**Kick-off: six-axis robot arm, 25 kg payload**

Our customers are integrators who build machine-tending and palletising cells for mid-sized factories. They want a floor-mounted six-axis industrial robot arm that they can bolt down, connect and teach within a day. We plan 400 a year, at a middle price: buyers compare quotes, but they won't accept an arm that needs nursing.

What it must do:

- Carry 25 kg with the load's centre up to 80 mm in front of the tool face, at a reach of 1757 mm to the wrist centre.
- Turn at 170°/s or more on the three main axes, 350°/s on forearm roll and wrist bend, and 500°/s on the last axis.
- Swing at least ±150° at the base and roll the forearm at least ±160°.
- Return to a taught point within ±0.1 mm.
- Hold its load in any pose when power fails.

What it must fit:

- Customers' floor plates have four M16 threads on a 335 mm square. With plugs removed, the foot and its connections stay within 600 × 450 mm.
- The tool face is ISO 9409-1-50-4-M6.
- A separate cabinet, supplied at 400 V three-phase, holds the drives.
- Mass is at most 320 kg, so that customers' hoists can place it.

Where it works: two shifts a day beside machine tools, with dust and splashed coolant, so IP54. Grease must be renewable on the installed robot.

Grippers need compressed air and control signals. Both must be available on the arm, with nothing strung from the ceiling, and the gripper's valves ride on the arm too.

ISO 10218-1 applies. We want mechanical stops on the three main axes, and a cell builder must be able to narrow the base swing mechanically.

Choice of processes and suppliers is open.

**Design reasoning**

**What the shoulder has to hold**

The worst static case is the arm stretched level. I split the reach into 170 mm from the base axis to the shoulder, a 760 mm lower arm, and a forearm 810 mm long set 165 mm above the elbow. That gives 170 + 760 + √(810² + 165²) = 1757 mm. The tool face is 148 mm beyond the wrist centre, so the load's centre hangs 1.815 m from the shoulder: 25 × 9.81 × 1.815 = 445 N m. I estimate another 700 N m from the links, which makes about 1145 N m.

A spring balancer or a parallel linkage would relieve this joint. But 1145 N m is within one cycloidal reducer rated at 1225 N m, and a balancer adds pivots and stands where the arm swings back. I choose a plain serial arm.

The margin is only 7 %, so the links' weight matters. The lower arm's casting is about 20 kg in aluminium. In iron the same shape gains some 33 kg, or 33 × 9.81 × 0.38 = 123 N m, and the reducer is overloaded. So the castings beyond the shoulder are A356-T6. Base and turntable don't load the shoulder, and there I use ductile iron for stiffness.

The lower arm stands on one side only. This leaves the shoulder and elbow motors on their own axes, opposite the arm, and the reducers' main bearings carry the joints. An arm on both sides would need a second bearing at each joint and would have to reach round the motors. The price is twist: 83 kg beyond the arm, 178 mm off its middle, gives 145 N m. A closed box section takes that easily: 145000/(2 × 141 × 63 × 9) = 0.9 N/mm² of shear in its 9 mm walls, and about 15 even if a core window slit it from end to end, against some 95 at yield.

**Ratios and motors**

Play decides the reducers. One arc minute at the base is 0.5 mm at full reach, so ordinary planetary units are out. I use cycloidal units on the first four axes and strain wave units on the last two.

- Base: 3 kW, 88/24 × 36.75 = 134.75 to 1. 197°/s needs 4420 rpm of the motor's 5000.
- Shoulder: 4.5 kW, 121 to 1, 190°/s at 3830 rpm.
- Elbow: 2 kW, 121 to 1, 210°/s at 4240 rpm. The load asks about 430 N m of the 580 available.
- Forearm roll, wrist bend and tool roll: three equal 400 W motors at 74.25, 80 and 50 to 1. They give 410, 410 and 600°/s below 6000 rpm.

Wrist bend is the tight one: 25 × 9.81 × 0.228 = 56 N m, plus about 3 for the wrist itself, against 63 rated. Forearm roll sees the same 59 N m with the wrist bent square, against 70.

Every motor has a spring-applied brake. The shoulder's 24 N m becomes 24 × 121 = 2900 N m at the joint, and the elbow's 10 N m becomes 1210.

**Getting the cables past the joints**

Fourteen lines cross the base joint. An outside loop would have to follow a 340° swing and would catch on the cell. So the base reducer is hollow, with a steel tube of 50 mm bore through it, and the motor stands beside the axis and drives through a spur pair at 112 mm centres. It stands on the turntable because it is 180 mm long and there is only 115 mm under the base's deck. That space holds most of a 0.75 m cable loop instead: 170/0.75 = 227° of twist a metre, against 360 allowed.

From the turntable to the elbow, ten lines run in a 40 mm corrugated conduit under a sheet cover on the arm. It bows out at both hubs, on bends drawn at 125 mm, and it needs 120.

For the wrist I could put all three motors behind the elbow and run concentric shafts forward. Those shafts would fill the forearm and add bevel gears with play. I prefer a motor near each axis. The roll reducer is hollow for the leads. The bend motor lies across the forearm and drives a toothed belt, 1 to 1 at 165 mm centres, with 1.27/0.0191 = 66 N in it at rated torque. The last motor sits in the wrist, and its leads pass through a hollow trunnion.

An 8 mm air tube and a signal cable follow the same way to the elbow, where a valve island sits on top.

**Stops, and what is allowed to break**

A lug on the turntable meets a polyurethane pad at ±171.5°. At peak torque the pad takes 2450/0.22 = 11 kN, or 15 MPa over 25 × 30 mm. At full speed, with about 200 kg m² stretched out, the energy is ½ × 200 × 3.44² = 1180 J, which no pad of this size absorbs. So the pad sits on a mild steel block whose blade bends and spares the castings; two screws release it. Fourteen M12 threads round the turntable's rim take extra lugs that narrow the swing. Two lugs come in the box; the model shows the robot as delivered, without them. Each is a block of C45 steel, 30 mm thick and 46 mm high, bored to the rim's radius of 204 mm. Two M12 × 30 screws, their heads sunk 13 mm, hold it in neighbouring threads, and it hangs 34 mm below their centres to cover the whole pad. Its ends lie 14 mm outside the screws' centre lines and parallel to them, as the cast lug's flanks lie to its own, so they meet the pad flat. That stops the swing at 171.5 - 60 = 111.5° with the first two threads on a side, and in steps of 15° down to 171.5 - 135 = 36.5° with the last two. At 50 kN each the screws hold 2 × 50 × 0.15 = 15 kN by friction, against the pad's 11. In a full-speed hit the blade yields only at 15 kN, so the lug may slip by the play in its holes. Its screws then hold it in shear, at 84 mm² and about 0.7 kN/mm² good for 2 × 84 × 0.7 = 118 kN, and are renewed with the stop block.

Shoulder and elbow stop on steel pins with polyurethane sleeves, pressed into the lower arm, which meet cast lugs.

**Making 400 a year**

That is too few for die-casting tools and too many to mill links from solid. The large pieces are cored sand castings with draft for the mould and 3 mm of stock on most machined faces. The lower arm has two windows for its core. Gears are hobbed from 16MnCr5, case-hardened and ground. Sheet covers, brackets and plates are laser cut, and bent where needed.

At each joint the reducer's output takes one side, set by a round seat and one dowel, and its case centres the other. The screws carry the torque by friction. At the shoulder, twelve M12 at an assumed 50 kN each give 12 × 50 × 0.15 × 55 = 4950 N m, against a peak of 3060. Hardened washers spread the heads' load on the aluminium.

**Assembly and service**

The base hangs on a turning stand by its eyebolts while the turntable is bolted from below. Nobody should reach under a hanging casting, so the stand must also carry the foot on a frame that is open in the middle. Base motor, shoulder drive and lower arm follow. Elbow and forearm are built and wired on the bench; their leads part at a connector block behind the elbow's rear cover. The harness goes in before the covers close. Cable seals and glands are split for the leads, which go through the conduit with their connector housings off. Eight grease plugs serve the first four axes and are reached on the standing robot; tubes lead to three of them from ports that are shut in. The encoder battery is changed from outside the rear panel.

**Check against the memo**

- 25 kg at 80 mm: not shown yet. Rated torque covers it on every axis, but by only 7 % at the shoulder and at the wrist bend. Link weights are estimates and need weighing; if they run over, the links must be lightened or these two reducers enlarged.
- Reach: met, 1757 mm.
- Speeds: met by ratio, at 190°/s or more, 410 and 600.
- Swing and roll: met, ±170° and ±180°. The roll leads twist 180/0.52 = 346° a metre, close to their 360.
- ±0.1 mm: to be tested. Play in the base's spur pair alone is 0.2/88/36.75 × 1757 = 0.11 mm from side to side at full reach. The reducers' own play adds to it and must be got from their makers; if the sum is too large, the pair needs closer teeth.
- Holding without power: met by the brakes' ratings, with 2900 N m against 1145 at the shoulder, 1210 against 430 at the elbow, and 2 × 74.25 = 149 and 2 × 80 = 160 against 59 at roll and bend.
- Floor plate and tool face: met, with four 18 mm holes on a 335 mm square and four M6 threads on a 50 mm circle. Foot with sockets: met, about 535 × 385 mm.
- 320 kg: met on an estimate of 265 to 280 kg. Two of the four eyebolts carry 340 kg at 45°.
- 400 V: met by the motors' rating.
- IP54: to be tested. Joints and covers have lip seals, O-rings and gaskets. The motors and valve island in the open are listed without a protection class and must be ordered to IP54 or better.
- Greasing in place: met on the first four axes, missed on the last two. Their strain wave units are sealed and have no ports. Both axes need units with a grease inlet and outlet, led to plugs on the outside; whether these fit the wrist has to be worked out.
- Air and valves on the arm: met, as far as the elbow. Signals: met for the valves only, which take up the one socket. The lines from there to the gripper are left to the cell builder. The gripper's own signals need a second socket at the elbow; whether the present cable has cores to spare, or a thicker one fits the conduit, has to be worked out.
- Stops on the main axes: provided, but the shoulder's is too hard for its reducer; the energies are to be tested.
- Narrowed swing: met with the lugs from the box, which stop each side at 111.5° to 36.5°.
- ISO 10218-1 as a whole: to be assessed together with the cabinet.
- Two shifts a day: the life of reducers, belt and leads is to be worked out from a work cycle, then tested.
- Set up within a day: to be tested. It takes four bolts, two plugs and one air tube.
- Price: not costed.

Three weak spots remain, and all are open. At the elbow's peak torque the roll reducer's bearings see an estimated 700 N m of tilt. That is over their 686 for steady work, and the 1372 holds only for a stop. So the elbow's peak torque must be capped in its drive; how far has to be worked out. A full-speed crash at the shoulder would take its reducer past its momentary limit, so sleeve and pin are then renewed, and reducer, pin seat and mastering checked. But the brake holds the arm through that reducer, and a cracked one would let it fall: the shoulder needs a buffer with a longer stroke, to be worked out, that keeps the blow within the limit and may cost some swing. The model that follows has none of these changes yet, and it can't be released without the buffer, the torque cap, the grease ports and the second socket. The base's stop block is scrap after a full-speed hit; buyers have yet to be asked whether they take that, and if not, it needs a longer buffer too.

design.py (build123d, millimetres) builds the pieces and their assembly, and ends with product, the parts list, where each made piece names the folder of its shop programs. Its other words: bodies: what moves as one, the first standing still; joins: how the copies of a body hold; joints: a tree, each at 0 in the pose drawn; couples: gears, screws, belts and cables; cables: drawn only; order: each copy with the way it comes from, and how far; show: about six seconds of the product at work; stands: false if it is held, hung or bolted down; mounted: what a wall, door or bench holds; yearly: how many are made in a year; spec: the ratings, loads, sizes and flows of such a product; drives: what moves each axis; tools: tool points with their payload; unit: two parts of one bought reducer or screw. Part 1 of 5:

FILE: design.py
"""Six-axis floor-mounted robot arm: 25 kg payload, 1757 mm reach to the wrist centre."""
import math
from bisect import bisect
from dataclasses import dataclass
from functools import cache
from itertools import accumulate

from build123d import *


# ---------------------------------------------------------------- axes and shop sizes
SHOULDER_X, SHOULDER_Z = 170, 550  # J2 from the foot of J1
ARM_LENGTH = 760  # J2 to J3
ELBOW_RISE = 165  # J3 to the forearm's centre line
FOREARM_LENGTH = 810  # J3 to J5
WRIST_LENGTH = 148  # J5 to the tool face
WRIST_BEND = 72

STOCK = 3  # machining allowance on castings
DRAFT = 1.5
LEAD = 0.8  # lead-in chamfer of seats and spigots
PLAY = 0.04  # taken off a spigot that slides into its H7 seat
WIDE_PLAY = 0.12  # and off one whose seat is too wide for the boring head and only milled
WIDE_SEAT = 0.2  # added to such a seat instead, where the spigot is a reducer's output and a dowel goes in beside it
GASKET, GASKET_GAP = 1, 0.8  # nitrile sheet, free and squeezed
CORD, MID_CORD, THIN_CORD = 2, 1.5, 1  # O-rings
CORD_DEPTH, CORD_WIDTH, CORD_CORNER = 0.8, 1.325, 1.4  # in cords: a groove's depth and width, and the chamfer that takes a ring at the root of a pilot
POINT, JIG_POINT = 140, 118  # drill point angles
PITCH = {3: 0.5, 4: 0.7, 5: 0.8, 6: 1, 8: 1.25, 10: 1.5, 12: 1.75, 16: 2}
CLEAR = {3: 3.4, 4: 4.5, 5: 5.5, 6: 6.6, 8: 9, 10: 11, 12: 13.5}
DOWEL_LEAD = {4: 0.63, 5: 0.8, 6: 1.2, 10: 2}  # ISO 8734
DOWEL_GRIP = {4: 0.02, 5: 0.02, 6: 0.02, 10: 0.03}  # the stock reamer's undersize in the hole that a dowel is pressed into
CENTRE = ((0, 0),)
UP = (Align.CENTER, Align.CENTER, Align.MIN)


# ---------------------------------------------------------------- planes, patterns and sketches
def face(way, x=0, y=0, z=0):
    """The plane through x, y, z that looks along way."""
    normal = [(1 if way[0] == "+" else -1) * (axis == way[1]) for axis in "XYZ"]
    return Plane((x, y, z), x_dir=(0, 1, 0) if way[1] == "X" else (1, 0, 0), z_dir=normal)


def polar(radius, angle):
    return radius * math.cos(math.radians(angle)), radius * math.sin(math.radians(angle))


def radial(radius, angle, z):
    """The plane that looks outward from the Z axis."""
    return Plane((*polar(radius, angle), z), x_dir=polar(1, angle + 90), z_dir=polar(1, angle))


def circle_of(d, count, start=0):
    return [polar(d / 2, start + 360 * k / count) for k in range(count)]


def corners(w, h, x=0, y=0):
    return [(x + i * w / 2, y + j * h / 2) for i, j in ((1, 1), (-1, 1), (-1, -1), (1, -1))]


def outline(points):
    """A polygon of corners (x, y) or (x, y, radius)."""
    with BuildSketch() as sketch:
        with BuildLine():
            Polyline([p[:2] for p in points], close=True)
        make_face()
        for x, y, radius in (p for p in points if len(p) > 2):
            fillet(sketch.vertices().sort_by_distance((x, y, 0))[0], radius)
    flat = sketch.face()
    return flat if flat.normal_at().Z > 0 else -flat


def oblong(w, h, radius, x=0, y=0):
    """A rectangle with round corners, or with round ends if the radius is half its height."""
    with BuildSketch() as sketch:
        with Locations((x, y)):
            SlotOverall(w, h) if radius == h / 2 else RectangleRounded(w, h, radius)
    return sketch.face()


def disc(d, x=0, y=0):
    with BuildSketch() as sketch:
        with Locations((x, y)):
            Circle(d / 2)
    return sketch.face()


def turned(profile, plane=Plane.XY):
    """A profile of (radius, height) or (radius, height, fillet), revolved about the plane's normal."""
    return Solid.revolve(plane * (Plane.XZ * outline(profile)), 360, Axis(plane.origin, plane.z_dir))


def drafted(parting, sketch, above, below=0, edge=0, taper=DRAFT):
    """A sketch on the parting plane, drawn out to each side with draft, its far edges rounded."""
    with BuildPart() as block:
        for height in (above, -below):
            if height:
                extrude(parting * sketch, height, taper=taper)
                if edge:
                    fillet(block.faces().sort_by(Axis(parting.origin, parting.z_dir))[-1 if height > 0 else 0].edges(), edge)
    return block.part


# ---------------------------------------------------------------- machined features
@dataclass
class Feature:
    plane: Plane  # looks out of the piece, at the tool

    def places(self, lift=0):
        return [Location(self.plane) * Pos(x, y, lift) for x, y in self.spots]

    def solids(self):
        tool = self.tool()
        return [tool.moved(place) for place in self.places()]


@dataclass
class Bore(Feature):
    """A round seat with a flat floor and a lead-in; above: how far cast metal is cleared over its mouth."""
    d: float
    depth: float
    lead: float = LEAD
    above: float = 0
    spots: tuple = CENTRE

    def tool(self):
        r = self.d / 2
        mouth = [(r, -self.lead), (r + self.lead, 0), (0, 0)] if self.lead else [(r, self.above), (0, self.above)]
        return turned([(0, -self.depth), (r, -self.depth), *mouth])


@dataclass
class Flat(Feature):
    """A milled face on the plane, w by h with round corners; above: how far metal is cleared over it."""
    w: float
    h: float
    radius: float
    above: float
    spots: tuple = CENTRE

    def tool(self):
        return Solid.extrude(oblong(self.w, self.h, self.radius), (0, 0, self.above))


@dataclass
class Sweep(Feature):
    """A curved slot on the plane about its origin, with round ends, from one angle to another, repeated round the circle."""
    radius: float
    width: float
    start: float
    end: float
    above: float
    count: int = 1

    def solids(self):
        with BuildSketch() as slot:
            SlotArc(Edge.make_circle(self.radius, Plane.XY, self.start, self.end), self.width)
        tool = Solid.extrude(slot.face(), (0, 0, self.above))
        return [tool.moved(Location(self.plane) * Rot(0, 0, 360 * k / self.count)) for k in range(self.count)]


@dataclass
class Holes(Feature):
    """Holes that end in a drill's point; kind: "drill" or "ream", "jig" or "jig ream" for a twist drill's point, or "flat" for a flat floor."""
    spots: list
    d: float
    depth: float
    kind: str = "drill"
    above: float = 0

    def tool(self):
        r = self.d / 2
        point = 0 if self.kind == "flat" else r / math.tan(math.radians((JIG_POINT if "jig" in self.kind else POINT) / 2))
        return turned([(0, -self.depth - point), (r, -self.depth), (r, self.above), (0, self.above)])


@dataclass
class Tapped(Feature):
    """Tapped holes, drawn at the major diameter, with the tap drill's hole below them."""
    spots: list
    d: float
    depth: float
    fine: float = 0

    @property
    def pitch(self):
        return self.fine or PITCH[self.d]

    @property
    def drill(self):
        return round(self.d - self.pitch + 0.01, 1)

    @property
    def drill_depth(self):
        return self.depth + math.ceil(2 * self.pitch)

    def tool(self):
        r, low = self.drill / 2, -self.drill_depth
        return turned([(0, low - r / math.tan(math.radians(POINT / 2))), (r, low), (r, -self.depth), (self.d / 2, -self.depth), (self.d / 2, 0), (0, 0)])

    def threads(self):
        return [{"male": False, "d": self.d, "pitch": self.pitch, "from": list(a.position), "to": list(b.position)} for a, b in zip(self.places(), self.places(-self.depth))]


@dataclass(frozen=True)
class Dowels:
    """Hardened pins, ISO 8734, that clock a link; half of each is pressed into the link."""
    d: float
    length: float
    spots: tuple

    def holes(self, plane, kind="ream"):
        return Holes(plane, self.spots, self.d - DOWEL_GRIP[self.d], self.length / 2 + 1.5, kind)

    def mates(self, plane, play=0, kind="ream"):
        """The holes in the face that looks at the link."""
        return Holes(plane, [(x, -y) for x, y in self.spots], self.d + play, self.length / 2 + 1.5, kind)


def zero_hole(plane):
    """One of the two holes across a joint that the mastering gauge's pins enter when the axis is at zero"""
    return Holes(plane, CENTRE, 5, 7, "jig ream")


def cut(*features):
    """Takes features out of the piece that is being built."""
    add([solid for feature in features for solid in feature.solids()], mode=Mode.SUBTRACT)


# ---------------------------------------------------------------- flowing bodies
def arm_section(x, y0, y1, z0, z1, n, mid, slope, side):
    """The outline across X at x: y0 to y1 wide at height mid, z0 to z1 high. n: 2 an ellipse, 3 full, 6 nearly square; (above, below) if they differ. Both halves lean in from mid by slope, the draft."""
    y, half, edges = (y0 + y1) / 2, (y1 - y0) / 2, []
    for high, power in zip((z1 - mid, z0 - mid), n if isinstance(n, tuple) else (n, n)):
        if abs(high) < 1e-6:
            edges.append(Edge.make_line((x, y1, mid), (x, y0, mid)))
            continue
        lean = min(slope * abs(high), 0.6 * half)
        turns = [k * math.pi / 400 for k in range(401)]
        rise = [abs(math.sin(t)) ** (2 / power) if 0 < k < 400 else 0 for k, t in enumerate(turns)]
        fine = [Vector(x, y + (half - lean * r) * math.copysign(abs(math.cos(t)) ** (2 / power), math.cos(t)), mid + high * r) for t, r in zip(turns, rise)]
        run = [0, *accumulate((b - a).length for a, b in zip(fine, fine[1:]))]
        spots = [(bisect(run, s := run[-1] * k / 12) - 1, s) for k in range(1, 12)]
        points = [fine[0], *(fine[i] + (fine[i + 1] - fine[i]) * ((s - run[i]) / (run[i + 1] - run[i])) for i, s in spots), fine[-1]]
        ways = [Vector(0, -lean, way * high).normalized() * (run[-1] / 12) for way in (1, -1)]
        edges.append(Edge.make_spline(points, ways, parameters=list(range(13)), scale=False))
    return Wire([edges[side < 0], Edge.make_line((x, y0, mid), (x, y1, mid))] if side else edges)


def rounded(s, depth, how):
    """Rows that close the end s over depth: a "dome", a barrel about "y" or "z" (which narrows at its tip, for draft), or "flat" with an edge of that radius."""
    x, y0, y1, z0, z1, n, mid = s
    y, out = (y0 + y1) / 2, []
    for f in (0.12, 0.2, 0.3, 0.4, 0.5, 0.6, 0.7, 0.8, 0.87, 0.93, 0.97, 0.99, 1):
        fy, fz = {"dome": (f, f), "y": (1, f), "z": (f, 1 - (1 - f) ** 4 * 1.3), "flat": (1, 1)}[how]
        edge = abs(depth) * (1 - f) * (how == "flat")
        out.append((x + depth * (1 - math.sqrt(1 - f * f)), y + (y0 - y) * fy + edge, y + (y1 - y) * fy - edge, mid + (z0 - mid) * fz + edge, mid + (z1 - mid) * fz - edge, n, mid))
    return out


def even(rows):
    """Rows at even steps, on curves that pass through the given ones and never overshoot them: a loft through uneven sections bulges."""
    flat = [(*r[:5], *(r[5] if isinstance(r[5], tuple) else (r[5], r[5])), r[6]) for r in rows]
    steps = [math.hypot(b[0] - a[0], max(abs(v - u) for u, v in zip(a[1:5], b[1:5]))) for a, b in zip(flat, flat[1:])]
    rates = [[(v - u) / h for u, v in zip(a, b)] for a, b, h in zip(flat, flat[1:], steps)]
    slopes = [rates[0], *([2 * p * q / (p + q) if p * q > 0 else 0 for p, q in zip(a, b)] for a, b in zip(rates, rates[1:])), rates[-1]]
    out, count = [], min(max(round(sum(steps) / 15), 20), 40)
    for i in range(count):
        s, k = i * sum(steps) / (count - 1), 0
        while k < len(steps) - 1 and s > steps[k]:
            s, k = s - steps[k], k + 1
        t, h = s / steps[k], steps[k]
        r = [(1 + 2 * t) * (1 - t) ** 2 * a + t * (1 - t) ** 2 * h * p + t * t * (3 - 2 * t) * b + t * t * (t - 1) * h * q for a, b, p, q in zip(flat[k], flat[k + 1], slopes[k], slopes[k + 1])]
        out.append((*r[:5], (r[5], r[6]), r[7]))
    return out


def laid(rows, wall, start, end, past):
    rows = [(*r[:5], r[5] if len(r) > 5 else 2.5, r[6] if len(r) > 6 else (r[3] + r[4]) / 2) for r in rows]
    if wall:
        slope = lambda k, i: (rows[min(k + 1, len(rows) - 1)][i] - rows[max(k - 1, 0)][i]) / (rows[min(k + 1, len(rows) - 1)][0] - rows[max(k - 1, 0)][0])
        rows = [(r[0], *(r[i] + wall * math.hypot(1, slope(k, i)) * (1 if i % 2 else -1) for i in range(1, 5)), *r[5:]) for k, r in enumerate(rows)]
    for way, how in ((1, start), (-1, end)):
        first, rest = (rows[0], rows[1:]) if way > 0 else (rows[-1], rows[-2::-1])
        first = (first[0] + way * (wall if how else -past * bool(wall)), *first[1:])
        rows = ((rounded(first, way * max(how[0] - wall, 1), how[1]) if how else [first]) + rest)[::way]
    return even(rows)


def lofted(rows, wall=0.0, start=None, end=None, side=0, past=1.0, draft=1.5, at=Plane.XY):
    """A smooth solid along X through rows (x, y0, y1, z0, z1, n, mid); n and mid may be left off; mid = z0 (a flat bottom) is for solid bodies with square or dome ends only.
    start, end: (depth, "dome", "y", "z" or "flat") closes that end inside the first or last x, round or with an edge radius, and the next row lies further in than depth; None cuts it square and leaves it open.
    With wall: the room inside, which runs past an open end. side: 1 or -1 gives only what lies above or below mid; a room then reaches 1 past it, so that a half shell is the one less the other. at: where X, Y and Z lie."""
    rows = [(*r[:6], r[6] - side * bool(wall)) for r in laid(rows, wall, start, end, past)]
    near = [(rows[max(k - 1, 0)], rows[min(k + 1, len(rows) - 1)]) for k in range(len(rows))]
    steep = [min(math.hypot(1, max(abs(b[1] - a[1]), abs(b[2] - a[2])) / (b[0] - a[0])), 4) for a, b in near]
    return Solid.make_loft([at * arm_section(*r, math.tan(math.radians(draft)) * s, side) for r, s in zip(rows, steep)])


# ---------------------------------------------------------------- bought drives
@dataclass(frozen=True)
class Servo:
    """An AC servo motor, measured from its flange face: lengths back to the ends of stator, brake and encoder."""
    name: str
    side: float
    flange: float
    pilot: float
    pilot_h: float
    pcd: float
    screw: int
    lengths: tuple
    shaft: float
    shaft_l: float
    key: tuple  # width and height, length, depth in the shaft, depth in the hub (DIN 6885)
    end_screw: int
    grams: int

    @property
    def spots(self):
        return circle_of(self.pcd, 4, 45)

    @property
    def shoulder(self):
        return self.pilot_h + 1

    @property
    def key_seat(self):
        return Plane((self.shaft / 2 - self.key[2], 0, self.shaft_l - 2 - self.key[1] / 2), x_dir=(0, 0, 1), z_dir=(1, 0, 0))

    @property
    def end_thread(self):
        return Tapped(face("+Z", z=self.shaft_l), CENTRE, self.end_screw, 2 * self.end_screw + 4)

    @property
    def plugs(self):
        """The mouths of the power and brake plug and of the encoder plug: on the side of large motors, on the back of small ones."""
        stator, brake, encoder = self.lengths
        if self.side < 100:
            return [face("-Z", x, 0, -encoder - 6) for x in (10, -10)]
        return [face("+X", 46, -self.side / 2 - 16, -(stator + brake) / 2), face("+X", 32, -0.4 * self.side - 14, -(brake + encoder) / 2)]


J1_MOTOR = Servo("AC servo motor 130 flange, 3 kW, 9.5 N m at 3000 rpm, 5000 rpm at most, 400 V, with oil seal, 24 V brake of 16 N m, absolute encoder and cord-grip plugs", 130, 14, 110, 6, 145, 8, (105, 150, 180), 22, 40, (6, 25, 3.5, 2.8), 6, 9500)
J2_MOTOR = Servo("AC servo motor 130 flange, 4.5 kW, 14.3 N m at 3000 rpm, 5000 rpm at most, 400 V, with oil seal, 24 V brake of 24 N m, absolute encoder and cord-grip plugs", 130, 14, 110, 6, 145, 8, (150, 195, 225), 22, 40, (6, 25, 3.5, 2.8), 6, 13000)
J3_MOTOR = Servo("AC servo motor 100 flange, 2 kW, 6.4 N m at 3000 rpm, 5000 rpm at most, 400 V, with oil seal, 24 V brake of 10 N m, absolute encoder and cord-grip plugs", 100, 10, 95, 3, 115, 8, (114, 154, 179), 19, 40, (6, 25, 3.5, 2.8), 6, 6500)
WRIST_MOTOR = Servo("AC servo motor 60 flange, 400 W, 1.27 N m, 6000 rpm at most, 400 V, with oil seal, 24 V brake of 2 N m, absolute encoder and cord-grip plugs", 60, 7, 50, 3, 70, 4, (68, 102, 122), 14, 30, (5, 16, 3, 2.3), 4, 1600)


@dataclass(frozen=True)
class Reducer:
    """A flanged reducer, measured from the flange's seat: the pilot lies below it, the flange above."""
    name: str
    ratio: float
    flange_d: float
    flange: float
    pcd: float
    count: int
    screw: int
    pilot: float
    pilot_h: float
    nose: float
    nose_h: float
    output: float
    output_h: float
    output_spots: tuple
    output_screw: int
    dowels: Dowels
    hub: float  # the input's diameter
    grams: tuple  # case, output, input

    @property
    def spots(self):
        return circle_of(self.pcd, self.count, 180 / self.count)

    @property
    def holes(self):
        return Holes(face("+Z", z=self.flange), self.spots, CLEAR[self.screw], self.flange, "flat")

    @property
    def output_threads(self):
        return Tapped(face("+Z" if self.output_h > 0 else "-Z", z=self.output_h), self.output_spots, self.output_screw, 2 * self.output_screw - 1)


J3_BOLTS = tuple(polar(44, side + turn) for side in (90, 270) for turn in (-35, 0, 35))  # two groups of three
J1_REDUCER = Reducer("cycloidal reducer, hollow unit 120, 36.75 to 1, 1176 N m, tilting moment 3920 N m, with main bearings and seals", 36.75, 250, 24, 233, 12, 10, 199, 24, 199, 38, 170, 44,
                     tuple(circle_of(140, 9)), 12, Dowels(10, 30, (polar(72, 60),)), 81, (8500, 10000, 1100))
J2_REDUCER = Reducer("cycloidal reducer, unit 125, 121 to 1, 1225 N m, with main bearings and seals", 121, 221, 22, 202, 16, 10, 182, 30, 180, 36, 156, 44,
                     tuple(circle_of(110, 12, 15)), 12, Dowels(10, 30, (polar(68, 0),)), 45, (5400, 8500, 600))
J3_REDUCER = Reducer("cycloidal reducer, unit 60, 121 to 1, 600 N m, with main bearings and seals", 121, 183, 18, 166, 16, 8, 148, 24, 150, 31, 130, 37,
                     J3_BOLTS, 12, Dowels(10, 30, (polar(48, 0),)), 35, (3500, 4900, 400))
J4_REDUCER = Reducer("cycloidal reducer, hollow unit 10 with output spigot, 27 to 1, 98 N m, tilting moment 686 N m and 1372 in a stop, bore 36, with main bearings and seals", 27, 147, 11, 132, 12, 5, 115, 32.5, 115, 21, 97, 25,
                     tuple(circle_of(72, 12)), 5, Dowels(5, 16, (polar(29, 15),)), 44, (1900, 2300, 400))
J5_REDUCER = Reducer("strain wave reducer, flat unit 25, 80 to 1, 63 N m, with input shaft, crossed roller bearing and seals", 80, 105, 10, 95, 12, 4, 84, 13, 0, 0, 63, -22,
                     tuple(circle_of(40, 8)), 6, Dowels(5, 16, (polar(10, 22.5),)), 14, (800, 400, 120))
J6_REDUCER = Reducer("strain wave reducer, unit 20, 50 to 1, 33 N m, with crossed roller bearing and an Oldham coupling in the input's hub", 50, 93, 10, 82, 8, 5, 0, 0, 70, 30, 58, 34,
                     tuple(circle_of(44, 8, 22.5)), 5, Dowels(4, 10, (polar(23, 0),)), 26, (560, 330, 90))
GAP = 0.5  # between the fixed and the turning parts of a bought unit
SLIP = 0.02  # off a bought shaft or spigot

J1_MODULE, J1_PINION_TEETH, J1_GEAR_TEETH = 2, 24, 88
J4_MODULE, J4_PINION_TEETH, J4_GEAR_TEETH = 1, 28, 77
J1_CENTRES = J1_MODULE * (J1_PINION_TEETH + J1_GEAR_TEETH) / 2
J4_CENTRES = J4_MODULE * (J4_PINION_TEETH + J4_GEAR_TEETH) / 2
BELT_PITCH, BELT_TEETH, BELT_WIDTH, PULLEY_TEETH = 5, 90, 9, 24
J5_CENTRES = BELT_PITCH * (BELT_TEETH - PULLEY_TEETH) / 2
PLUG_D, PLUG_PITCH = 10, 1  # grease plugs, DIN 906
PIN_D, PIN_SEAT, PIN_GRIP, PIN_HEAD, SLEEVE_D, J3_SLEEVE_D, SLEEVE_L = 30, 45, 0.04, (36, 3), 75, 70, 25  # the stop pins of J2 and J3 and their polyurethane sleeves


def grease_port(plane, spots, depth):
    return Tapped(plane, spots, PLUG_D, depth, PLUG_PITCH)


# ---------------------------------------------------------------- base: origin on J1, at the floor
FOOT, FOOT_T, ANCHOR_SQUARE = 385, 22, 335
BASE_R, BASE_TAPER, BASE_H, BASE_WALL, BASE_PARTING = 192, 4, 195, 12, 20
BOX_REAR, BOX_W, BOX_H = -308, 280, 180
DECK_LOW, DECK_HIGH, J1_SEAT = 115, 139, 135
PANEL_W, PANEL_H, PANEL_T, PANEL_Z = 260, 136, 4, 98
WINDOW_W, WINDOW_H = 220, 104
GUARD_R, GUARD_REAR, GUARD_LOW, GUARD_TOP = 255, -292, 174, 216  # the guard on the box: the groove that the turntable's lug runs in, and its sloping back
J1_RANGE, J1_STOP_ANGLE, STOP_TIP, STOP_PAD, LUG_W = (-170, 170), 171.5, 207, (25, 30, 10), 28  # the turntable's lug meets a pad on the stop block at this angle
STOP_SEAT, STOP_BAR, STOP_PLAY = GUARD_TOP - STOP_PAD[1], (30, 140), 0.4  # the stop block lies in a slot across the guard, flush with it
STOP_X = GUARD_REAR + STOP_BAR[0] / 2
STOP_SPOTS, STOP_BOSS, STOP_BOSS_LOW = [(STOP_X, side * 52) for side in (1, -1)], 30, 153
J1_TUBE_D, J1_TUBE_PILOT, J1_TUBE_SPOTS = 60, 62, circle_of(76, 4, 45)
SOLE_MOUTH, SOLE_D, SOLE_T, SOLE_RECESS, SOLE_SPOTS = 300, 332, 3, 8, circle_of(316, 8, 22.5)
TROUGH_FALL, DRAIN_ANGLES, GREASE_ANGLE, GREASE_Z, ZERO_ANGLE = 4, (60, 120), 100, 62, 40
PANEL_SPOTS = corners(240, 120) + corners(80, 120)


def drum_wall(angle, z):
    """A place on the outside of the base's drum."""
    return radial(BASE_R - BASE_TAPER * (z - FOOT_T) / (BASE_H - FOOT_T) + 0.3, angle, z)


def stop_flank(side):
    """The flank of the stop block's blade on the +y (1) or -y (-1) side, from its tip outward: it lies square to the lug's blow."""
    along, across = Vector(*polar(1, side * J1_STOP_ANGLE)), Vector(*polar(1, side * (J1_STOP_ANGLE - 90)))
    return Plane(along * STOP_TIP - across * (LUG_W / 2 + STOP_PAD[2]) + Vector(0, 0, STOP_SEAT + STOP_PAD[1] / 2), x_dir=along, z_dir=across)


base_sole = Flat(face("-Z"), FOOT + 20, FOOT + 20, 10, STOCK + 1)
base_recess = Bore(face("-Z"), SOLE_D + 2, SOLE_RECESS, 0)
base_sole_threads = Tapped(face("-Z", z=SOLE_RECESS), SOLE_SPOTS, 5, 10)
base_anchors = Holes(face("-Z"), corners(ANCHOR_SQUARE, ANCHOR_SQUARE), 18, FOOT_T + 2)
base_dowels = Holes(face("-Z"), [(172, -130), (172, 130)], 12, FOOT_T + 2, "ream")
base_eye_threads = Tapped(face("-Z"), corners(264, 352), 10, FOOT_T + 4)  # the robot is slung by four eyebolts DIN 580 M10: eye 45, collar 25, 170 kg each at 45 degrees
base_deck = Bore(face("-Z", z=DECK_LOW), 186, 0, 0, STOCK)
base_tube_seat = Bore(face("-Z", z=DECK_LOW), J1_TUBE_PILOT, 22, CORD_CORNER * CORD)
base_reducer_holes = Holes(face("-Z", z=DECK_LOW), J1_REDUCER.output_spots, CLEAR[12], 26)
base_reducer_dowel = J1_REDUCER.dowels.holes(face("+Z", z=J1_SEAT))
base_tube_threads = Tapped(face("-Z", z=DECK_LOW), J1_TUBE_SPOTS, 5, 11)
base_grease = grease_port(face("-Z", z=DECK_LOW), [polar(53, -GREASE_ANGLE)], 24)
base_grease_outlet = grease_port(drum_wall(GREASE_ANGLE, GREASE_Z), CENTRE, BASE_WALL + 16)  # a tube leads here from the port under the deck
base_drains = [Holes(drum_wall(angle, J1_SEAT + 1), CENTRE, 12, 26, "jig") for angle in DRAIN_ANGLES]  # they keep the trough round the reducer dry
base_zero = zero_hole(drum_wall(ZERO_ANGLE, BASE_H - 14))
base_earth_thread = Tapped(face("-Z", z=DECK_LOW), [polar(82, 180)], 4, 8)
base_top = Bore(face("+Z", z=DECK_HIGH), 212, 0, 0, STOCK)
base_seat = Bore(face("+Z", z=DECK_HIGH), J1_REDUCER.output + WIDE_SEAT, DECK_HIGH - J1_SEAT)
base_anchor_seats = Holes(face("+Z", z=FOOT_T), base_anchors.spots, 34, 2, "flat")
base_eye_seats = Holes(face("+Z", z=FOOT_T), base_eye_threads.spots, 26, 2, "flat", 1)
base_stop_seat = Flat(face("+Z", STOP_X + 5, 0, STOP_SEAT), 92, STOP_BAR[1] + STOP_PLAY, 12, STOP_PAD[1] + 1)
base_stop_threads = Tapped(face("+Z", z=STOP_SEAT), STOP_SPOTS, 12, 22)
base_rear = Flat(face("-X", BOX_REAR, 0, PANEL_Z), BOX_W + 20, 200, 10, STOCK + 1)
base_panel_threads = Tapped(base_rear.plane, PANEL_SPOTS, 5, 10)


@cache
def base_body():
    parting, top = face("+Z", z=BASE_PARTING), BASE_R - BASE_TAPER
    with BuildPart() as box:
        add(drafted(parting, oblong(216, BOX_W, 10, BOX_REAR + 100), GUARD_TOP - BASE_PARTING, edge=4))
        add(drafted(parting, oblong(216, BOX_W, 10, BOX_REAR + 100), 0, 2))
        extrude(Plane.XZ * outline([(BOX_REAR - STOCK - 1, GUARD_LOW - 10), (GUARD_REAR, GUARD_TOP + 1), (BOX_REAR - STOCK - 1, GUARD_TOP + 1)]), BOX_W, both=True, mode=Mode.SUBTRACT)
        add(turned([(0, BOX_H), (GUARD_R - 2, BOX_H, 5), (GUARD_R, GUARD_TOP + 1), (0, GUARD_TOP + 1)]), mode=Mode.SUBTRACT)
        add(drafted(base_stop_seat.plane.offset(base_stop_seat.above), oblong(base_stop_seat.w, STOP_BAR[1] - 2 * STOCK, 5), 0, base_stop_seat.above - STOCK, edge=3), mode=Mode.SUBTRACT)  # the slot, as cast
        split(bisect_by=face("+X", BOX_REAR - STOCK))
    with BuildPart() as base:
        add(turned([(0, BASE_PARTING), (FOOT, BASE_PARTING), (FOOT, FOOT_T), (BASE_R, FOOT_T, 8), (top, BASE_H, 3), (0, BASE_H)]))
        add(drafted(parting, oblong(FOOT, FOOT, 22), BASE_H, taper=1.2), mode=Mode.INTERSECT)
        add(drafted(parting, oblong(FOOT, FOOT, 22), 0, BASE_PARTING + STOCK))
        add(box.part)
        add(turned([(0, DECK_HIGH + STOCK), (100, DECK_HIGH + STOCK), (104, J1_SEAT), (top - BASE_WALL - 2, J1_SEAT - TROUGH_FALL, 6), (top - BASE_WALL, BASE_H + 1), (0, BASE_H + 1)]), mode=Mode.SUBTRACT)
    return base.part


@cache
def base_room():
    """The hollow under the deck and in the connector box"""
    floor, roof, inner, lip = FOOT_T + BASE_WALL, DECK_LOW + 4, BASE_R - BASE_WALL - 1, SOLE_MOUTH / 2
    rear, high = BOX_REAR + 15, BOX_H - BASE_WALL
    with BuildPart() as room:
        extrude(Plane.XZ * outline([(-130, floor), (-130, high), (rear + 16, high, 8), (rear, high - 16, 8), (rear, floor, 6)]), BOX_W / 2 - BASE_WALL - 3, both=True)
        Cylinder(BASE_R - 1, BASE_H, align=UP, mode=Mode.SUBTRACT)
        for x, y in STOP_SPOTS:  # bosses for the stop block's screws
            extrude(face("+Z", z=STOP_BOSS_LOW) * oblong(2 * STOP_BOSS, STOP_BOSS, STOP_BOSS / 2, x - STOP_BOSS / 2, y), BOX_H - STOP_BOSS_LOW, mode=Mode.SUBTRACT)
        add([drafted(face("+Z", -GUARD_R - BASE_WALL, side * 104, high - 1), oblong(28, 40, 10), GUARD_TOP - BOX_H, edge=5) for side in (1, -1)])  # cores out the guard
        extrude(face("-X", -150, 0, (floor + roof) / 2) * oblong(160, roof - floor - 8, 12), 60)
        extrude(face("-X", rear + 2, 0, PANEL_Z) * oblong(WINDOW_W, WINDOW_H, 10), 40)
        add(turned([(0, -10), (lip + 12, -10), (lip + 11, SOLE_RECESS - STOCK), (lip, SOLE_RECESS - STOCK), (lip, FOOT_T + 1, 3), (inner, FOOT_T + 3, 8), (inner - 2, roof, 8), (92, roof), (88, DECK_LOW - STOCK),
                    (J1_TUBE_PILOT / 2 - STOCK, DECK_LOW - STOCK), (J1_TUBE_PILOT / 2 - STOCK, DECK_HIGH + 10), (0, DECK_HIGH + 10)]))
        add(drafted(base_grease_outlet.plane.offset(-6), disc(28), 0, BASE_WALL + 6, edge=2, taper=5), mode=Mode.SUBTRACT)  # boss for the grease outlet
    return room.part


def make_base():
    with BuildPart() as base:
        add(base_body())
        add(base_room(), mode=Mode.SUBTRACT)
        cut(base_sole, base_deck, base_top, base_rear, base_stop_seat)
        cut(base_recess, base_tube_seat, base_seat, base_anchor_seats, base_eye_seats)
        cut(base_anchors, base_dowels, base_eye_threads, base_sole_threads, base_reducer_holes, base_reducer_dowel, base_tube_threads, base_grease, base_grease_outlet, *base_drains, base_zero, base_earth_thread, base_panel_threads, base_stop_threads)
    return base.part


# ---------------------------------------------------------------- stop block: origin on J1, at the floor
# The blade holds the drive's peak torque, 11 kN at the pad, and yields at 15 kN. Pad and brake take a slow overrun;
# one at full speed, 1180 J, bends the blade by about 40 degrees and spares the castings, and the block is then renewed.
BLADE_ROOT, STOP_CORNER, STOP_SCREW_SEAT = 8, 2, 17

stop_sinks = Holes(face("+Z", z=GUARD_TOP), STOP_SPOTS, 20, STOP_PAD[1] - STOP_SCREW_SEAT, "flat")
stop_holes = Holes(face("+Z", z=STOP_SEAT + STOP_SCREW_SEAT), STOP_SPOTS, CLEAR[12], STOP_SCREW_SEAT + 1)


def stop_outline():
    """A T from above: the bar, and the blade with a flank for each pad."""
    front, half = GUARD_REAR + STOP_BAR[0], STOP_BAR[1] / 2
    tip, heel = (stop_flank(1).from_local_coords((along, 0, 0)) for along in (0, STOP_PAD[0]))
    side = [(tip.X, tip.Y), (heel.X, heel.Y), (front, heel.Y, BLADE_ROOT), (front, half, STOP_CORNER), (GUARD_REAR, half, STOP_CORNER)]
    return outline([*side, *((x, -y, *radius) for x, y, *radius in side[::-1])])


def make_stop_block():
    with BuildPart() as block:
        extrude(face("+Z", z=STOP_SEAT) * stop_outline(), STOP_PAD[1])
        cut(stop_sinks, stop_holes)
    return block.part


# ---------------------------------------------------------------- turntable: origin on J1, at the floor
TABLE_R, TABLE_LOW, TABLE_FLOOR, TABLE_WALL = 204, 198, 212, 11
J1_FLANGE_Z = J1_SEAT + J1_REDUCER.output_h  # where the turntable sits on the reducer's case
CHAMBER_Z, J1_MOTOR_Z, PINION_FLOOR, PINION_ROOM = 236, 262, 209, 58
TABLE_NECK_R, TABLE_NECK_BORE, TABLE_NECK_TOP = 40, 64, 280  # the neck that clamps the harness
LUG_ROOT, LUG_TIP, LUG_LOW, LUG_HIGH = 194, 234, 184, 246  # the lug reaches over the whole of a stop pad
LIMIT_ANGLES, LIMIT_Z = range(45, 136, 15), 218
SHIELD_TOP = [(-215, 420), (-72, 420, 30), (5, 362, 60), (215, 362)]  # the shield's rim, from the side
SHIELD_NOTCH = [(116, 450), (112, 350, 45), (55, 317, 60)]  # one half of the notch for the J1 motor, from the rear
COLUMN = [(64, 205), (194, 205), (200, 266, 60), (284, 428, 120), (294, 550), (44, 550), (10, 425, 30), (64, 290, 60)]
COLUMN_NEAR, COLUMN_FAR, COLUMN_WALL = 64, 34, 12
J2_DRUM, DRUM_NEAR, DRUM_FAR = 262, 92, 36
JOINT_Y = -95  # the lower arm's two joint faces
OUTPUT_Y = JOINT_Y - 4  # the faces of the J2 and J3 outputs
MOTOR_Y = 2  # the seats of the J2 and J3 motors
J2_SEAT_Y = OUTPUT_Y + J2_REDUCER.output_h
# Just past each end of J2's range a cast lug meets the hard sleeve on the lower arm's pin; a sleeve struck at speed is renewed
J2_RANGE, J2_STOP_R, J2_PIN_ANGLE, J2_STOP_LEAD, STOP_LUG = (-95, 150), 170, -14, 19.5, 90
J2_STOP_ANGLES = [J2_PIN_ANGLE + end + math.copysign(J2_STOP_LEAD, end) for end in J2_RANGE]  # cast lugs on the column, from upright toward the front
BRACKET_X, BRACKET_Y, BRACKET_Z, BRACKET_SPOTS = 86, -67, 392, [(-12, 0), (12, 0)]
RATING_ANGLE, RATING_R, RATING_Z, RATING_W, RATING_H = -42, 204, 300, 56, 70


def shoulder(way, y):
    return face(way, SHOULDER_X, y, SHOULDER_Z)


table_face = Bore(face("-Z", z=J1_FLANGE_Z), 272, 0, 0, STOCK)
table_pilot = Bore(table_face.plane, J1_REDUCER.pilot, J1_REDUCER.pilot_h + 3)
table_chamber = Bore(table_face.plane, 190, CHAMBER_Z - J1_FLANGE_Z, 0)
table_seal_seat = Bore(face("-Z", z=CHAMBER_Z), 80, 8.5)
table_tube_way = Bore(face("-Z", z=CHAMBER_Z), TABLE_NECK_BORE, TABLE_NECK_TOP - CHAMBER_Z + 2, 0)
table_case_threads = Tapped(table_face.plane, J1_REDUCER.spots, 10, 19)
table_motor_face = Flat(face("+Z", -J1_CENTRES, 0, J1_MOTOR_Z), 138, 138, 24, STOCK)
table_motor_seat = Bore(table_motor_face.plane, J1_MOTOR.pilot, J1_MOTOR.pilot_h + 1, CORD_CORNER * CORD)
table_motor_threads = Tapped(table_motor_face.plane, J1_MOTOR.spots, 8, 19)
table_grease = grease_port(face("-Z", z=CHAMBER_Z), [polar(72, -105)], 18)
table_j2_face = Bore(shoulder("-Y", J2_SEAT_Y), J2_REDUCER.flange_d + 3, 0, 0, STOCK)
table_j2_pilot = Bore(table_j2_face.plane, J2_REDUCER.pilot, J2_REDUCER.pilot_h + 1)
table_j2_threads = Tapped(table_j2_face.plane, J2_REDUCER.spots, 10, 21)
table_j2_through = Holes(table_j2_face.plane, J2_REDUCER.spots[::2], table_j2_threads.drill, 74)
table_bracket_face = Flat(face("-Y", BRACKET_X, BRACKET_Y, BRACKET_Z), 52, 30, 15, STOCK)
table_bracket_threads = Tapped(table_bracket_face.plane, BRACKET_SPOTS, 6, 18)
table_j2_motor_face = Bore(shoulder("+Y", MOTOR_Y), 180, 0, 0, STOCK)
table_j2_motor_seat = Bore(table_j2_motor_face.plane, J2_MOTOR.pilot, J2_MOTOR.pilot_h + 1)
table_j2_seal_seat = Bore(shoulder("+Y", MOTOR_Y - J2_MOTOR.pilot_h - 1), 62, 10)
table_j2_input_way = Bore(table_j2_motor_face.plane, J2_REDUCER.hub + 5, 27, 0)
table_j2_motor_threads = Tapped(table_j2_motor_face.plane, J2_MOTOR.spots, 8, 18)
table_drains = Holes(face("-Z", z=TABLE_LOW), corners(150, 236), 9, TABLE_FLOOR - TABLE_LOW + 1)
table_column_drain = Holes(face("-Z", z=TABLE_LOW), [(150, 15)], 9, 26, "jig")
table_eye_thread = Tapped(face("+Z", SHOULDER_X, -20, SHOULDER_Z + J2_DRUM / 2), CENTRE, 12, 22)  # for the eyebolt that the turntable is hoisted by
table_zeros = [zero_hole(radial(TABLE_R + 0.3, ZERO_ANGLE, TABLE_LOW + 9)), zero_hole(face("+X", SHOULDER_X + J2_DRUM / 2 - 2, -80, SHOULDER_Z))]
# a lug that narrows J1's range for a cell (ISO 10218-1) is screwed to any two neighbours of these, and meets the same pad
table_limit_threads = [Tapped(radial(TABLE_R + 0.3, side * angle, LIMIT_Z), CENTRE, 12, 20) for side in (1, -1) for angle in LIMIT_ANGLES]
# the casting is clamped through its stop lugs
table_lug_holes = [Holes(shoulder(way, y), [polar(J2_STOP_R - 10, side * (90 - angle)) for angle in J2_STOP_ANGLES], 9, depth) for way, y, side, depth in (("-Y", -STOP_LUG, 1, 48), ("+Y", COLUMN_FAR, -1, 78))]
table_j2_grease = grease_port(table_j2_motor_face.plane, [(0, -78)], 28)


def joint_pockets(plane, reducer, near, seat):
    """The drafted steps that a reducer's flange and pilot go into, as cast"""
    mouth, pilot, floor = reducer.flange_d / 2 + 2.5, reducer.pilot / 2 - STOCK, seat - reducer.pilot_h - 2
    return turned([(0, floor), (pilot - 1, floor), (pilot, seat + STOCK), (mouth, seat + STOCK), (mouth + 1.5, near + 1), (0, near + 1)], plane)


@cache
def column_room():
    """The column's hollow, open to the rear and clear of the neck"""
    mouth = TABLE_NECK_R + 10
    with BuildSketch() as side:
        add(outline([(mouth, TABLE_NECK_TOP + 20), (mouth, 262), (122, 262, 10), (122, 220, 10), (180, 220, 10), (187, 268, 30), (272, 432, 60), (277, SHOULDER_Z), (58, SHOULDER_Z), (24, 425, 10), (28, 406), (-5, 406)]))
        add(disc(J2_DRUM - 16, SHOULDER_X, SHOULDER_Z), mode=Mode.SUBTRACT)
        fillet(side.vertices().sort_by(Axis.Y)[-2:], 6)
    with BuildPart() as room:
        extrude(face("-Y", y=COLUMN_FAR - COLUMN_WALL) * side.face(), COLUMN_NEAR + COLUMN_FAR - 2 * COLUMN_WALL, dir=(0, -1, 0))
    return room.part


@cache
def turntable_blank():
    wall, inner, parting = TABLE_R - 3, TABLE_R - 3 - TABLE_WALL, face("-Y")
    with BuildPart() as column:
        add(drafted(parting, outline(COLUMN), COLUMN_NEAR, COLUMN_FAR, edge=8))
        add(drafted(face("-Y", y=10 - COLUMN_NEAR), oblong(48, 26, 13, BRACKET_X, BRACKET_Z), STOCK - BRACKET_Y - COLUMN_NEAR + 10, taper=3))
    with BuildPart() as table:
        add(turned([(0, J1_FLANGE_Z - STOCK), (131, J1_FLANGE_Z - STOCK), (133, TABLE_LOW, 6), (TABLE_R, TABLE_LOW, 3), (TABLE_R, 226), (wall, 232), (wall, 345, 160), (160, 432),
                    (160 - TABLE_WALL, 430), (inner, 343, 150), (inner, TABLE_FLOOR, 10), (112, TABLE_FLOOR, 8), (112, 250, 8), (TABLE_NECK_R + 8, 250), (TABLE_NECK_R, 258, 6), (TABLE_NECK_R, TABLE_NECK_TOP), (0, TABLE_NECK_TOP)]))
        extrude(parting * outline([*SHIELD_TOP, (215, 450), (-215, 450)]), TABLE_R + 10, both=True, mode=Mode.SUBTRACT)
        extrude(face("-X", -60) * outline([(side * y, -z, *r) for side in (1, -1) for y, z, *r in SHIELD_NOTCH[::side]]), TABLE_R, mode=Mode.SUBTRACT)
        extrude(face("+Z", z=TABLE_FLOOR - 2) * outline([(-44, -70, 20), (-44, 70, 20), (-182, 70), (-195, 25), (-195, -25), (-182, -70)]), J1_MOTOR_Z - TABLE_FLOOR - 6)  # the motor's plinth
        extrude(face("+Z", -J1_CENTRES, 0, J1_MOTOR_Z - 10) * oblong(134, 134, 22), 10 + STOCK)
        extrude(face("-Y", -165, 0, TABLE_FLOOR + 12) * oblong(28, 20, 8), 72, both=True, mode=Mode.SUBTRACT)  # cores out the plinth
        add(column.part)
        add(drafted(shoulder("-Y", 0), disc(J2_DRUM), DRUM_NEAR, DRUM_FAR, edge=5))
        for angle in J2_STOP_ANGLES:
            add(drafted(shoulder("-Y", 0).rotated((0, angle - 90, 0)), oblong(72, 36, 10, J2_STOP_R - 20), STOP_LUG, edge=4))
        add(column_room(), mode=Mode.SUBTRACT)
        lug = [(LUG_ROOT, LUG_LOW, 4), (LUG_TIP, LUG_LOW, 4), (LUG_TIP, GUARD_TOP + 4, 8), (wall + 4, LUG_HIGH, 8), (LUG_ROOT, LUG_HIGH, 4)]
        add(drafted(parting, outline(lug), LUG_W / 2, LUG_W / 2, edge=2))  # the lug that meets the stop block's pads
        ends = [Vector(*polar(RATING_R, RATING_ANGLE)) + Vector(*polar(side * (RATING_W / 2 + 2), RATING_ANGLE + 90)) for side in (-1, 1)]
        pad = [(ends[0].X, ends[0].Y), (ends[1].X, ends[1].Y), (ends[1].X - 1, ends[1].Y + 18), (*polar(RATING_R - 8, RATING_ANGLE),), (ends[0].X + 1, ends[0].Y + 12)]
        extrude(face("+Z", z=RATING_Z) * outline(pad), RATING_H / 2 + 2, both=True)  # pad for the rating plate
        add(joint_pockets(shoulder("-Y", 0), J2_REDUCER, DRUM_NEAR, -J2_SEAT_Y), mode=Mode.SUBTRACT)
        add(turned([(0, MOTOR_Y + STOCK), (104, MOTOR_Y + STOCK, 10), (108, DRUM_FAR + 1), (0, DRUM_FAR + 1)], shoulder("+Y", 0)), mode=Mode.SUBTRACT)
        add(turned([(0, 170), (J1_REDUCER.pilot / 2 - STOCK, 170), (J1_REDUCER.pilot / 2 - STOCK, 203), (92, 203), (92, CHAMBER_Z - STOCK), (29, CHAMBER_Z - STOCK), (29, TABLE_NECK_TOP - 5),
                    (TABLE_NECK_BORE / 2 + STOCK, TABLE_NECK_TOP + 1), (0, TABLE_NECK_TOP + 1)]), mode=Mode.SUBTRACT)  # the flare leads the cable seal in
        extrude(face("+Z", -J1_CENTRES, 0, PINION_FLOOR) * disc(PINION_ROOM), 60, mode=Mode.SUBTRACT)
    return table.part


def make_turntable():
    with BuildPart() as table:
        add(turntable_blank())
        cut(table_face, table_motor_face, table_j2_face, table_j2_motor_face, table_bracket_face)
        cut(table_pilot, table_motor_seat, table_j2_pilot, table_j2_motor_seat)
        cut(table_chamber, table_j2_seal_seat)
        cut(table_seal_seat, table_j2_input_way)
        cut(table_tube_way, table_case_threads, table_motor_threads, table_grease, table_j2_threads, table_bracket_threads, table_j2_motor_threads, table_j2_grease, table_drains)
        cut(table_column_drain, table_eye_thread, *table_zeros, *table_limit_threads)
        for holes in (*table_lug_holes, table_j2_through):
            cut(holes)
    return table.part


# ---------------------------------------------------------------- lower arm: origin on J2, in the robot's middle plane
ARM_PARTING = 128  # out from the middle plane, like all heights of the arm
J2_HUB_R, J3_HUB_R, HUB_FLOOR = 128, 92, 131
ARM_FRAME = Plane((0, 0, 0), x_dir=(0, 0, 1), z_dir=(0, -1, 0))
# along the arm, half width, inner and outer face, fullness outside
ARM_ROWS = [(-J2_HUB_R, J2_HUB_R, 101, 156, 3.5), (25, 126, 101, 172, 3.5), (60, 114, 101, 191, 3.7), (100, 98, 102, 218, 5), (150, 83, 106, 237, 7), (210, 77, 113, 240, 9), (350, 76, 116, 240, 9),
            (510, 76, 115, 240, 9), (590, 77, 109, 214, 8), (660, 80, 102, 182, 7), (715, 87, 101, 162, 6), (ARM_LENGTH + J3_HUB_R, J3_HUB_R, 101, 155, 6)]
ARM_ROOM_ROWS = [(128, 62, 115, 150), (175, 66, 119, 178), (350, 65, 125, 179), (535, 65, 122, 179), (582, 62, 119, 165)]
CHANNEL_W, CHANNEL_FLOOR = 114, 188
CHANNEL_SIDE = [(-90, 141), (-60, HUB_FLOOR), (78, HUB_FLOOR), (150, CHANNEL_FLOOR), (560, CHANNEL_FLOOR), (655, HUB_FLOOR + 8), (ARM_LENGTH - 30, HUB_FLOOR + 6)]  # its floor, from the side
COVER_SEAT, COVER_SPOTS = 236, corners(92, 255, 0, 322)
SADDLE_SEAT, SADDLE_AT, SADDLE_SPAN = 191, (250, 490), 68
ARM_WINDOWS, ARM_WINDOW = (195, 400), (50, 70)
J3_STOP_R, J3_PIN_ANGLE, ARM_BOLT_SEAT, ARM_WASHER = 143, 8, 119, (24, 13, 2.5)
J3_PIN_X, J3_PIN_DROP = polar(J3_STOP_R, 90 - J3_PIN_ANGLE)
PIN_SPOTS, PIN_BOSS = [polar(J2_STOP_R, J2_PIN_ANGLE - 90), (J3_PIN_X, J3_PIN_DROP - ARM_LENGTH)], 58


def outward(height, along=0):
    return face("-Y", 0, -height, along)


arm_j2_face = Bore(face("+Y", y=JOINT_Y), 2 * J2_HUB_R, 0, 0, STOCK)
arm_j3_face = Bore(face("+Y", 0, JOINT_Y, ARM_LENGTH), 2 * J3_HUB_R, 0, 0, STOCK)
arm_j2_seat = Bore(arm_j2_face.plane, J2_REDUCER.output + WIDE_SEAT, JOINT_Y - OUTPUT_Y)
arm_j3_seat = Bore(arm_j3_face.plane, J3_REDUCER.output + WIDE_SEAT, JOINT_Y - OUTPUT_Y)
arm_pin_faces = Bore(arm_j2_face.plane, PIN_BOSS + 4, 0, 0, STOCK, PIN_SPOTS)
arm_pin_seats = Bore(arm_j2_face.plane, PIN_D, PIN_SEAT, spots=PIN_SPOTS)
arm_j2_dowels = J2_REDUCER.dowels.holes(face("+Y", y=OUTPUT_Y))
arm_j3_dowels = J3_REDUCER.dowels.holes(face("+Y", 0, OUTPUT_Y, ARM_LENGTH))
arm_zeros = [zero_hole(face("+X", J2_HUB_R, -ARM_PARTING + 6)), zero_hole(face("-X", -J3_HUB_R, -ARM_PARTING + 6, ARM_LENGTH))]
arm_j2_holes = Holes(outward(ARM_BOLT_SEAT), J2_REDUCER.output_spots, CLEAR[12], 21)
arm_j3_holes = Holes(outward(ARM_BOLT_SEAT, ARM_LENGTH), J3_BOLTS, CLEAR[12], 21)
arm_j2_sinks = Holes(arm_j2_holes.plane, arm_j2_holes.spots, ARM_WASHER[0] + 1, 0, "flat", 72)
arm_j3_sinks = Holes(arm_j3_holes.plane, J3_BOLTS, ARM_WASHER[0] + 1, 0, "flat", 18)
arm_boss_faces = Bore(outward(HUB_FLOOR + 3), 44, 0, 0, STOCK, [(0, 0), (0, ARM_LENGTH)])
arm_grease = grease_port(arm_boss_faces.plane, arm_boss_faces.spots, 33)
arm_grease_wells = Holes(face("+Y", y=JOINT_Y + STOCK), [(0, 0), (0, -ARM_LENGTH)], 16, 11, "jig")
arm_cover_seats = Bore(outward(COVER_SEAT), 40, 0, 0, 6, COVER_SPOTS)
arm_cover_threads = Tapped(arm_cover_seats.plane, COVER_SPOTS, 8, 17)
arm_saddle_seats = Flat(outward(SADDLE_SEAT), 98, 28, 14, STOCK, [(0, z) for z in SADDLE_AT])
arm_saddle_threads = Tapped(arm_saddle_seats.plane, [(side * SADDLE_SPAN / 2, z) for z in SADDLE_AT for side in (-1, 1)], 5, 18)

@cache
def arm_body():
    rows = [(z, -half, half, inner, outer, (n, 5), ARM_PARTING) for z, half, inner, outer, n in ARM_ROWS]
    inward, top = face("+Y", y=2 - ARM_PARTING), 250
    with BuildPart() as channel:
        extrude(Plane.YZ * outline([*((-height, z) for z, height in CHANNEL_SIDE), (-top, CHANNEL_SIDE[-1][0]), (-top, CHANNEL_SIDE[0][0])]), CHANNEL_W, both=True)
        add(drafted(outward(top + 1), oblong(CHANNEL_W + 8, ARM_LENGTH + 50, 50, 0, ARM_LENGTH / 2 - 60), 0, top - 120, taper=2), mode=Mode.INTERSECT)
    with BuildPart() as arm:
        add(lofted(rows, start=(J2_HUB_R, "z"), end=(J3_HUB_R, "z"), draft=2.5, at=ARM_FRAME))
        add(turned([(0, HUB_FLOOR), (70, HUB_FLOOR, 4), (74, 200), (0, 200)], outward(0, ARM_LENGTH)), mode=Mode.SUBTRACT)  # the round recess of the elbow hub
        add(channel.part, mode=Mode.SUBTRACT)
        bosses = [disc(2 * J2_HUB_R - 16), disc(2 * J3_HUB_R - 14, 0, -ARM_LENGTH), *(disc(PIN_BOSS, *spot) for spot in PIN_SPOTS)]
        add([drafted(inward, boss, ARM_PARTING - 2 + JOINT_Y + STOCK, taper=2) for boss in bosses])
        add([drafted(outward(-JOINT_Y - STOCK - 1), disc(PIN_D - 2 * STOCK, x, -z), ARM_PARTING + JOINT_Y + STOCK, edge=3, taper=2) for x, z in PIN_SPOTS], mode=Mode.SUBTRACT)  # the stop pins' seats, as cast
        for turn in (0, 180):  # pockets that lighten the J2 hub
            with BuildSketch() as kidney:
                SlotArc(Edge.make_circle(99, Plane.XY, turn - 35, turn + 35), 28)
            add(drafted(outward(-JOINT_Y - STOCK - 1), kidney.face(), ARM_PARTING + JOINT_Y + STOCK, edge=5, taper=4), mode=Mode.SUBTRACT)
        add([drafted(outward(HUB_FLOOR - 2), disc(38, *spot), 5 + STOCK, taper=5) for spot in arm_boss_faces.spots])
        add([drafted(outward(CHANNEL_FLOOR - 2), disc(34, x + math.copysign(2, x), z), COVER_SEAT + STOCK - CHANNEL_FLOOR + 2, taper=2) for x, z in COVER_SPOTS])
        add([drafted(outward(CHANNEL_FLOOR - 2), oblong(92, 22, 11, 0, z), SADDLE_SEAT + STOCK - CHANNEL_FLOOR + 2, taper=5) for z in SADDLE_AT])
        add(drafted(outward(ARM_PARTING), oblong(30, 72, 5, 71, 640), 14, 20, edge=3, taper=3))  # pad on the front edge
    return arm.part


@cache
def arm_room():
    """The box section's hollow and its two core windows"""
    rows = [(z, -half, half, inner, outer, 4.5, (inner + outer) / 2) for z, half, inner, outer in ARM_ROOM_ROWS]
    with BuildPart() as room:
        add(lofted(rows, start=(10, "flat"), end=(10, "flat"), draft=0, at=ARM_FRAME))
        extrude(arm_j2_face.plane * oblong(2 * PIN_BOSS, 2 * PIN_BOSS, PIN_BOSS / 2, PIN_SPOTS[0][0] - PIN_BOSS / 2, PIN_SPOTS[0][1] + PIN_BOSS / 2), -100, mode=Mode.SUBTRACT)  # solid round the J2 stop pin
        add([Solid.extrude(outward(160) * oblong(*ARM_WINDOW, 20, 0, z), (0, 158 - CHANNEL_FLOOR, 0)) for z in ARM_WINDOWS])
    return room.part


def make_lower_arm():
    with BuildPart() as arm:
        add(arm_body())
        add(arm_room(), mode=Mode.SUBTRACT)
        cut(arm_j2_face, arm_j3_face, arm_boss_faces, arm_cover_seats, arm_saddle_seats, arm_j2_sinks, arm_j3_sinks)
        cut(arm_j2_seat, arm_j3_seat, arm_pin_faces)
        cut(arm_grease_wells, arm_pin_seats)
        cut(arm_j2_dowels, arm_j3_dowels, *arm_zeros, arm_j2_holes, arm_j3_holes, arm_grease, arm_cover_threads, arm_saddle_threads)
    return arm.part


# ---------------------------------------------------------------- elbow housing: origin on J3, in the robot's middle plane
BARREL_R, BARREL_WALL, BARREL_REAR, BARREL_FRONT = 98, 8, -120, 238
J3_DRUM, J3_DRUM_FAR, WEB_NEAR = 208, 32, 84
J3_SEAT_Y = OUTPUT_Y + J3_REDUCER.output_h
# Just past each end of J3's range a cast lug meets the sleeve on the lower arm's pin. With the brake it takes the 240 J of an overrun
# at full speed in about 13 mm; the pin's head would touch at 17
J3_RANGE, J3_OVERRUN, J3_LUG_NEAR, J3_LUG_LEAN = (-118, 88), 2, 93, 42
WEB_FRONT, WEB_STEP, WEB_WALL = 138, 60, 12  # the web's front corner steps back for the pin to pass
CASE_SEAT_X, CASE_D, CASE_SPOTS = 205, 178, [polar(81, 30 * k - 45) for k in range(10)]
JUNCTION_X, JUNCTION_Y, JUNCTION_Z, JUNCTION_TOP = 118, -128, 169, 235
JUNCTION_W, JUNCTION_H, JUNCTION_SPOTS = 120, 126, corners(104, 110)
JUNCTION_WINDOW = (88, 94, 12)
USER_X, AIR_X, USER_Y, USER_SPOTS = 104, 150, -101, corners(32, 32)
VALVE_Z, VALVE_X, VALVE_SPOTS = 268, 16, [(-76, 0), (76, 0)]
GLAND_X, GLAND_Y, GLAND_THREAD, GLAND_SPOTS = -70, 102, 20, [(-20, 0), (20, 0)]
PORT_X, PORT_Y, PORT_BOSS, PORT_SPOTS = 50, 101, 80, [(0, -20), (0, 14)]  # where the J4 gear case is greased from
BLOCK_X, BLOCK_LUG, BLOCK_SPOTS = -104, 46, [(-12, -56), (12, -56)]  # the lug for the connector block
POST_X, POST_Y, POST_Z, POST_D = 96, 8.5, ELBOW_RISE + 13.5, 20  # the post whose clip holds the J5 and J6 leads on the J4 axis
REAR_SPOTS = circle_of(174, 4)


def barrel(way, x):
    return face(way, x, 0, ELBOW_RISE)


def lug_face(end, way, *lengths):
    """Points along the face that the J3 sleeve meets past one end of the range, on the parting; way: the angle at which the sleeve presses."""
    pin = Vector(polar(J3_STOP_R, J3_PIN_ANGLE - 90 + end + math.copysign(J3_OVERRUN, end)))
    touch = pin + Vector(polar(J3_SLEEVE_D / 2 + (JOINT_Y + SLEEVE_L) * math.tan(math.radians(DRAFT)), way))
    return [tuple(touch + Vector(polar(length, way - 90)))[:2] for length in lengths]


elbow_j3_face = Bore(face("-Y", y=J3_SEAT_Y), J3_REDUCER.flange_d + 3, 0, 0, STOCK)
elbow_j3_pilot = Bore(elbow_j3_face.plane, J3_REDUCER.pilot, J3_REDUCER.pilot_h + 1)
elbow_j3_threads = Tapped(elbow_j3_face.plane, J3_REDUCER.spots, 8, 19)
elbow_junction_face = Flat(face("-Y", JUNCTION_X, JUNCTION_Y, JUNCTION_Z), 140, 156, 10, STOCK + 1)
elbow_junction_threads = Tapped(elbow_junction_face.plane, JUNCTION_SPOTS, 5, 13)
elbow_clip_seat = Bore(face("-Y", POST_X, POST_Y, POST_Z), POST_D + 10, 0, 0, STOCK)
elbow_clip_thread = Tapped(elbow_clip_seat.plane, CENTRE, 5, 13)
elbow_motor_face = Flat(face("+Y", 0, MOTOR_Y, -8), 106, 122, 12, STOCK)
elbow_motor_seat = Bore(face("+Y", y=MOTOR_Y), J3_MOTOR.pilot, J3_MOTOR.pilot_h + 1)
elbow_seal_seat = Bore(face("+Y", y=MOTOR_Y - J3_MOTOR.pilot_h - 1), 52, 12)
elbow_input_way = Bore(elbow_motor_seat.plane, J3_REDUCER.hub + 5, 40, 0)
elbow_motor_threads = Tapped(elbow_motor_seat.plane, J3_MOTOR.spots, 8, 19)
elbow_grease = grease_port(elbow_motor_seat.plane, [(0, 57)], 41)
elbow_gland_face = Flat(face("+Y", GLAND_X, GLAND_Y, ELBOW_RISE), 88, 48, 24, STOCK + 1)
elbow_gland_threads = Tapped(elbow_gland_face.plane, GLAND_SPOTS, GLAND_THREAD, 19, 1.5)
elbow_port_face = Flat(face("+Y", PORT_X, PORT_Y, ELBOW_RISE), 36, 76, 14, STOCK + 1)
elbow_ports = grease_port(elbow_port_face.plane, PORT_SPOTS, PORT_Y - PORT_BOSS + 2)
elbow_front = Bore(barrel("+X", BARREL_FRONT), 2 * BARREL_R + 8, 0, 0, STOCK + 1)
elbow_case_seat = Bore(elbow_front.plane, CASE_D, BARREL_FRONT - CASE_SEAT_X)
elbow_case_threads = Tapped(barrel("+X", CASE_SEAT_X), CASE_SPOTS, 6, 15)
elbow_rear = Bore(barrel("-X", BARREL_REAR), 2 * BARREL_R + 8, 0, 0, STOCK + 1)
elbow_rear_threads = Tapped(elbow_rear.plane, REAR_SPOTS, 5, 12)
elbow_block_seat = Flat(barrel("-X", BLOCK_X), 56, 30, 11, STOCK, [(0, -BLOCK_LUG - 8)])
elbow_block_threads = Tapped(elbow_block_seat.plane, BLOCK_SPOTS, 5, 11)
elbow_zeros = [zero_hole(face("-X", 1 - J3_DRUM / 2, -50)), zero_hole(face("+Z", CASE_SEAT_X - 10, 0, ELBOW_RISE + BARREL_R))]
elbow_ledge = Flat(face("+Z", JUNCTION_X, USER_Y - 8, JUNCTION_TOP), 150, 68, 12, 10)
elbow_user_hole = Holes(face("+Z", USER_X, USER_Y, JUNCTION_TOP), CENTRE, 25, 22)
elbow_user_threads = Tapped(elbow_user_hole.plane, USER_SPOTS, 4, 10)
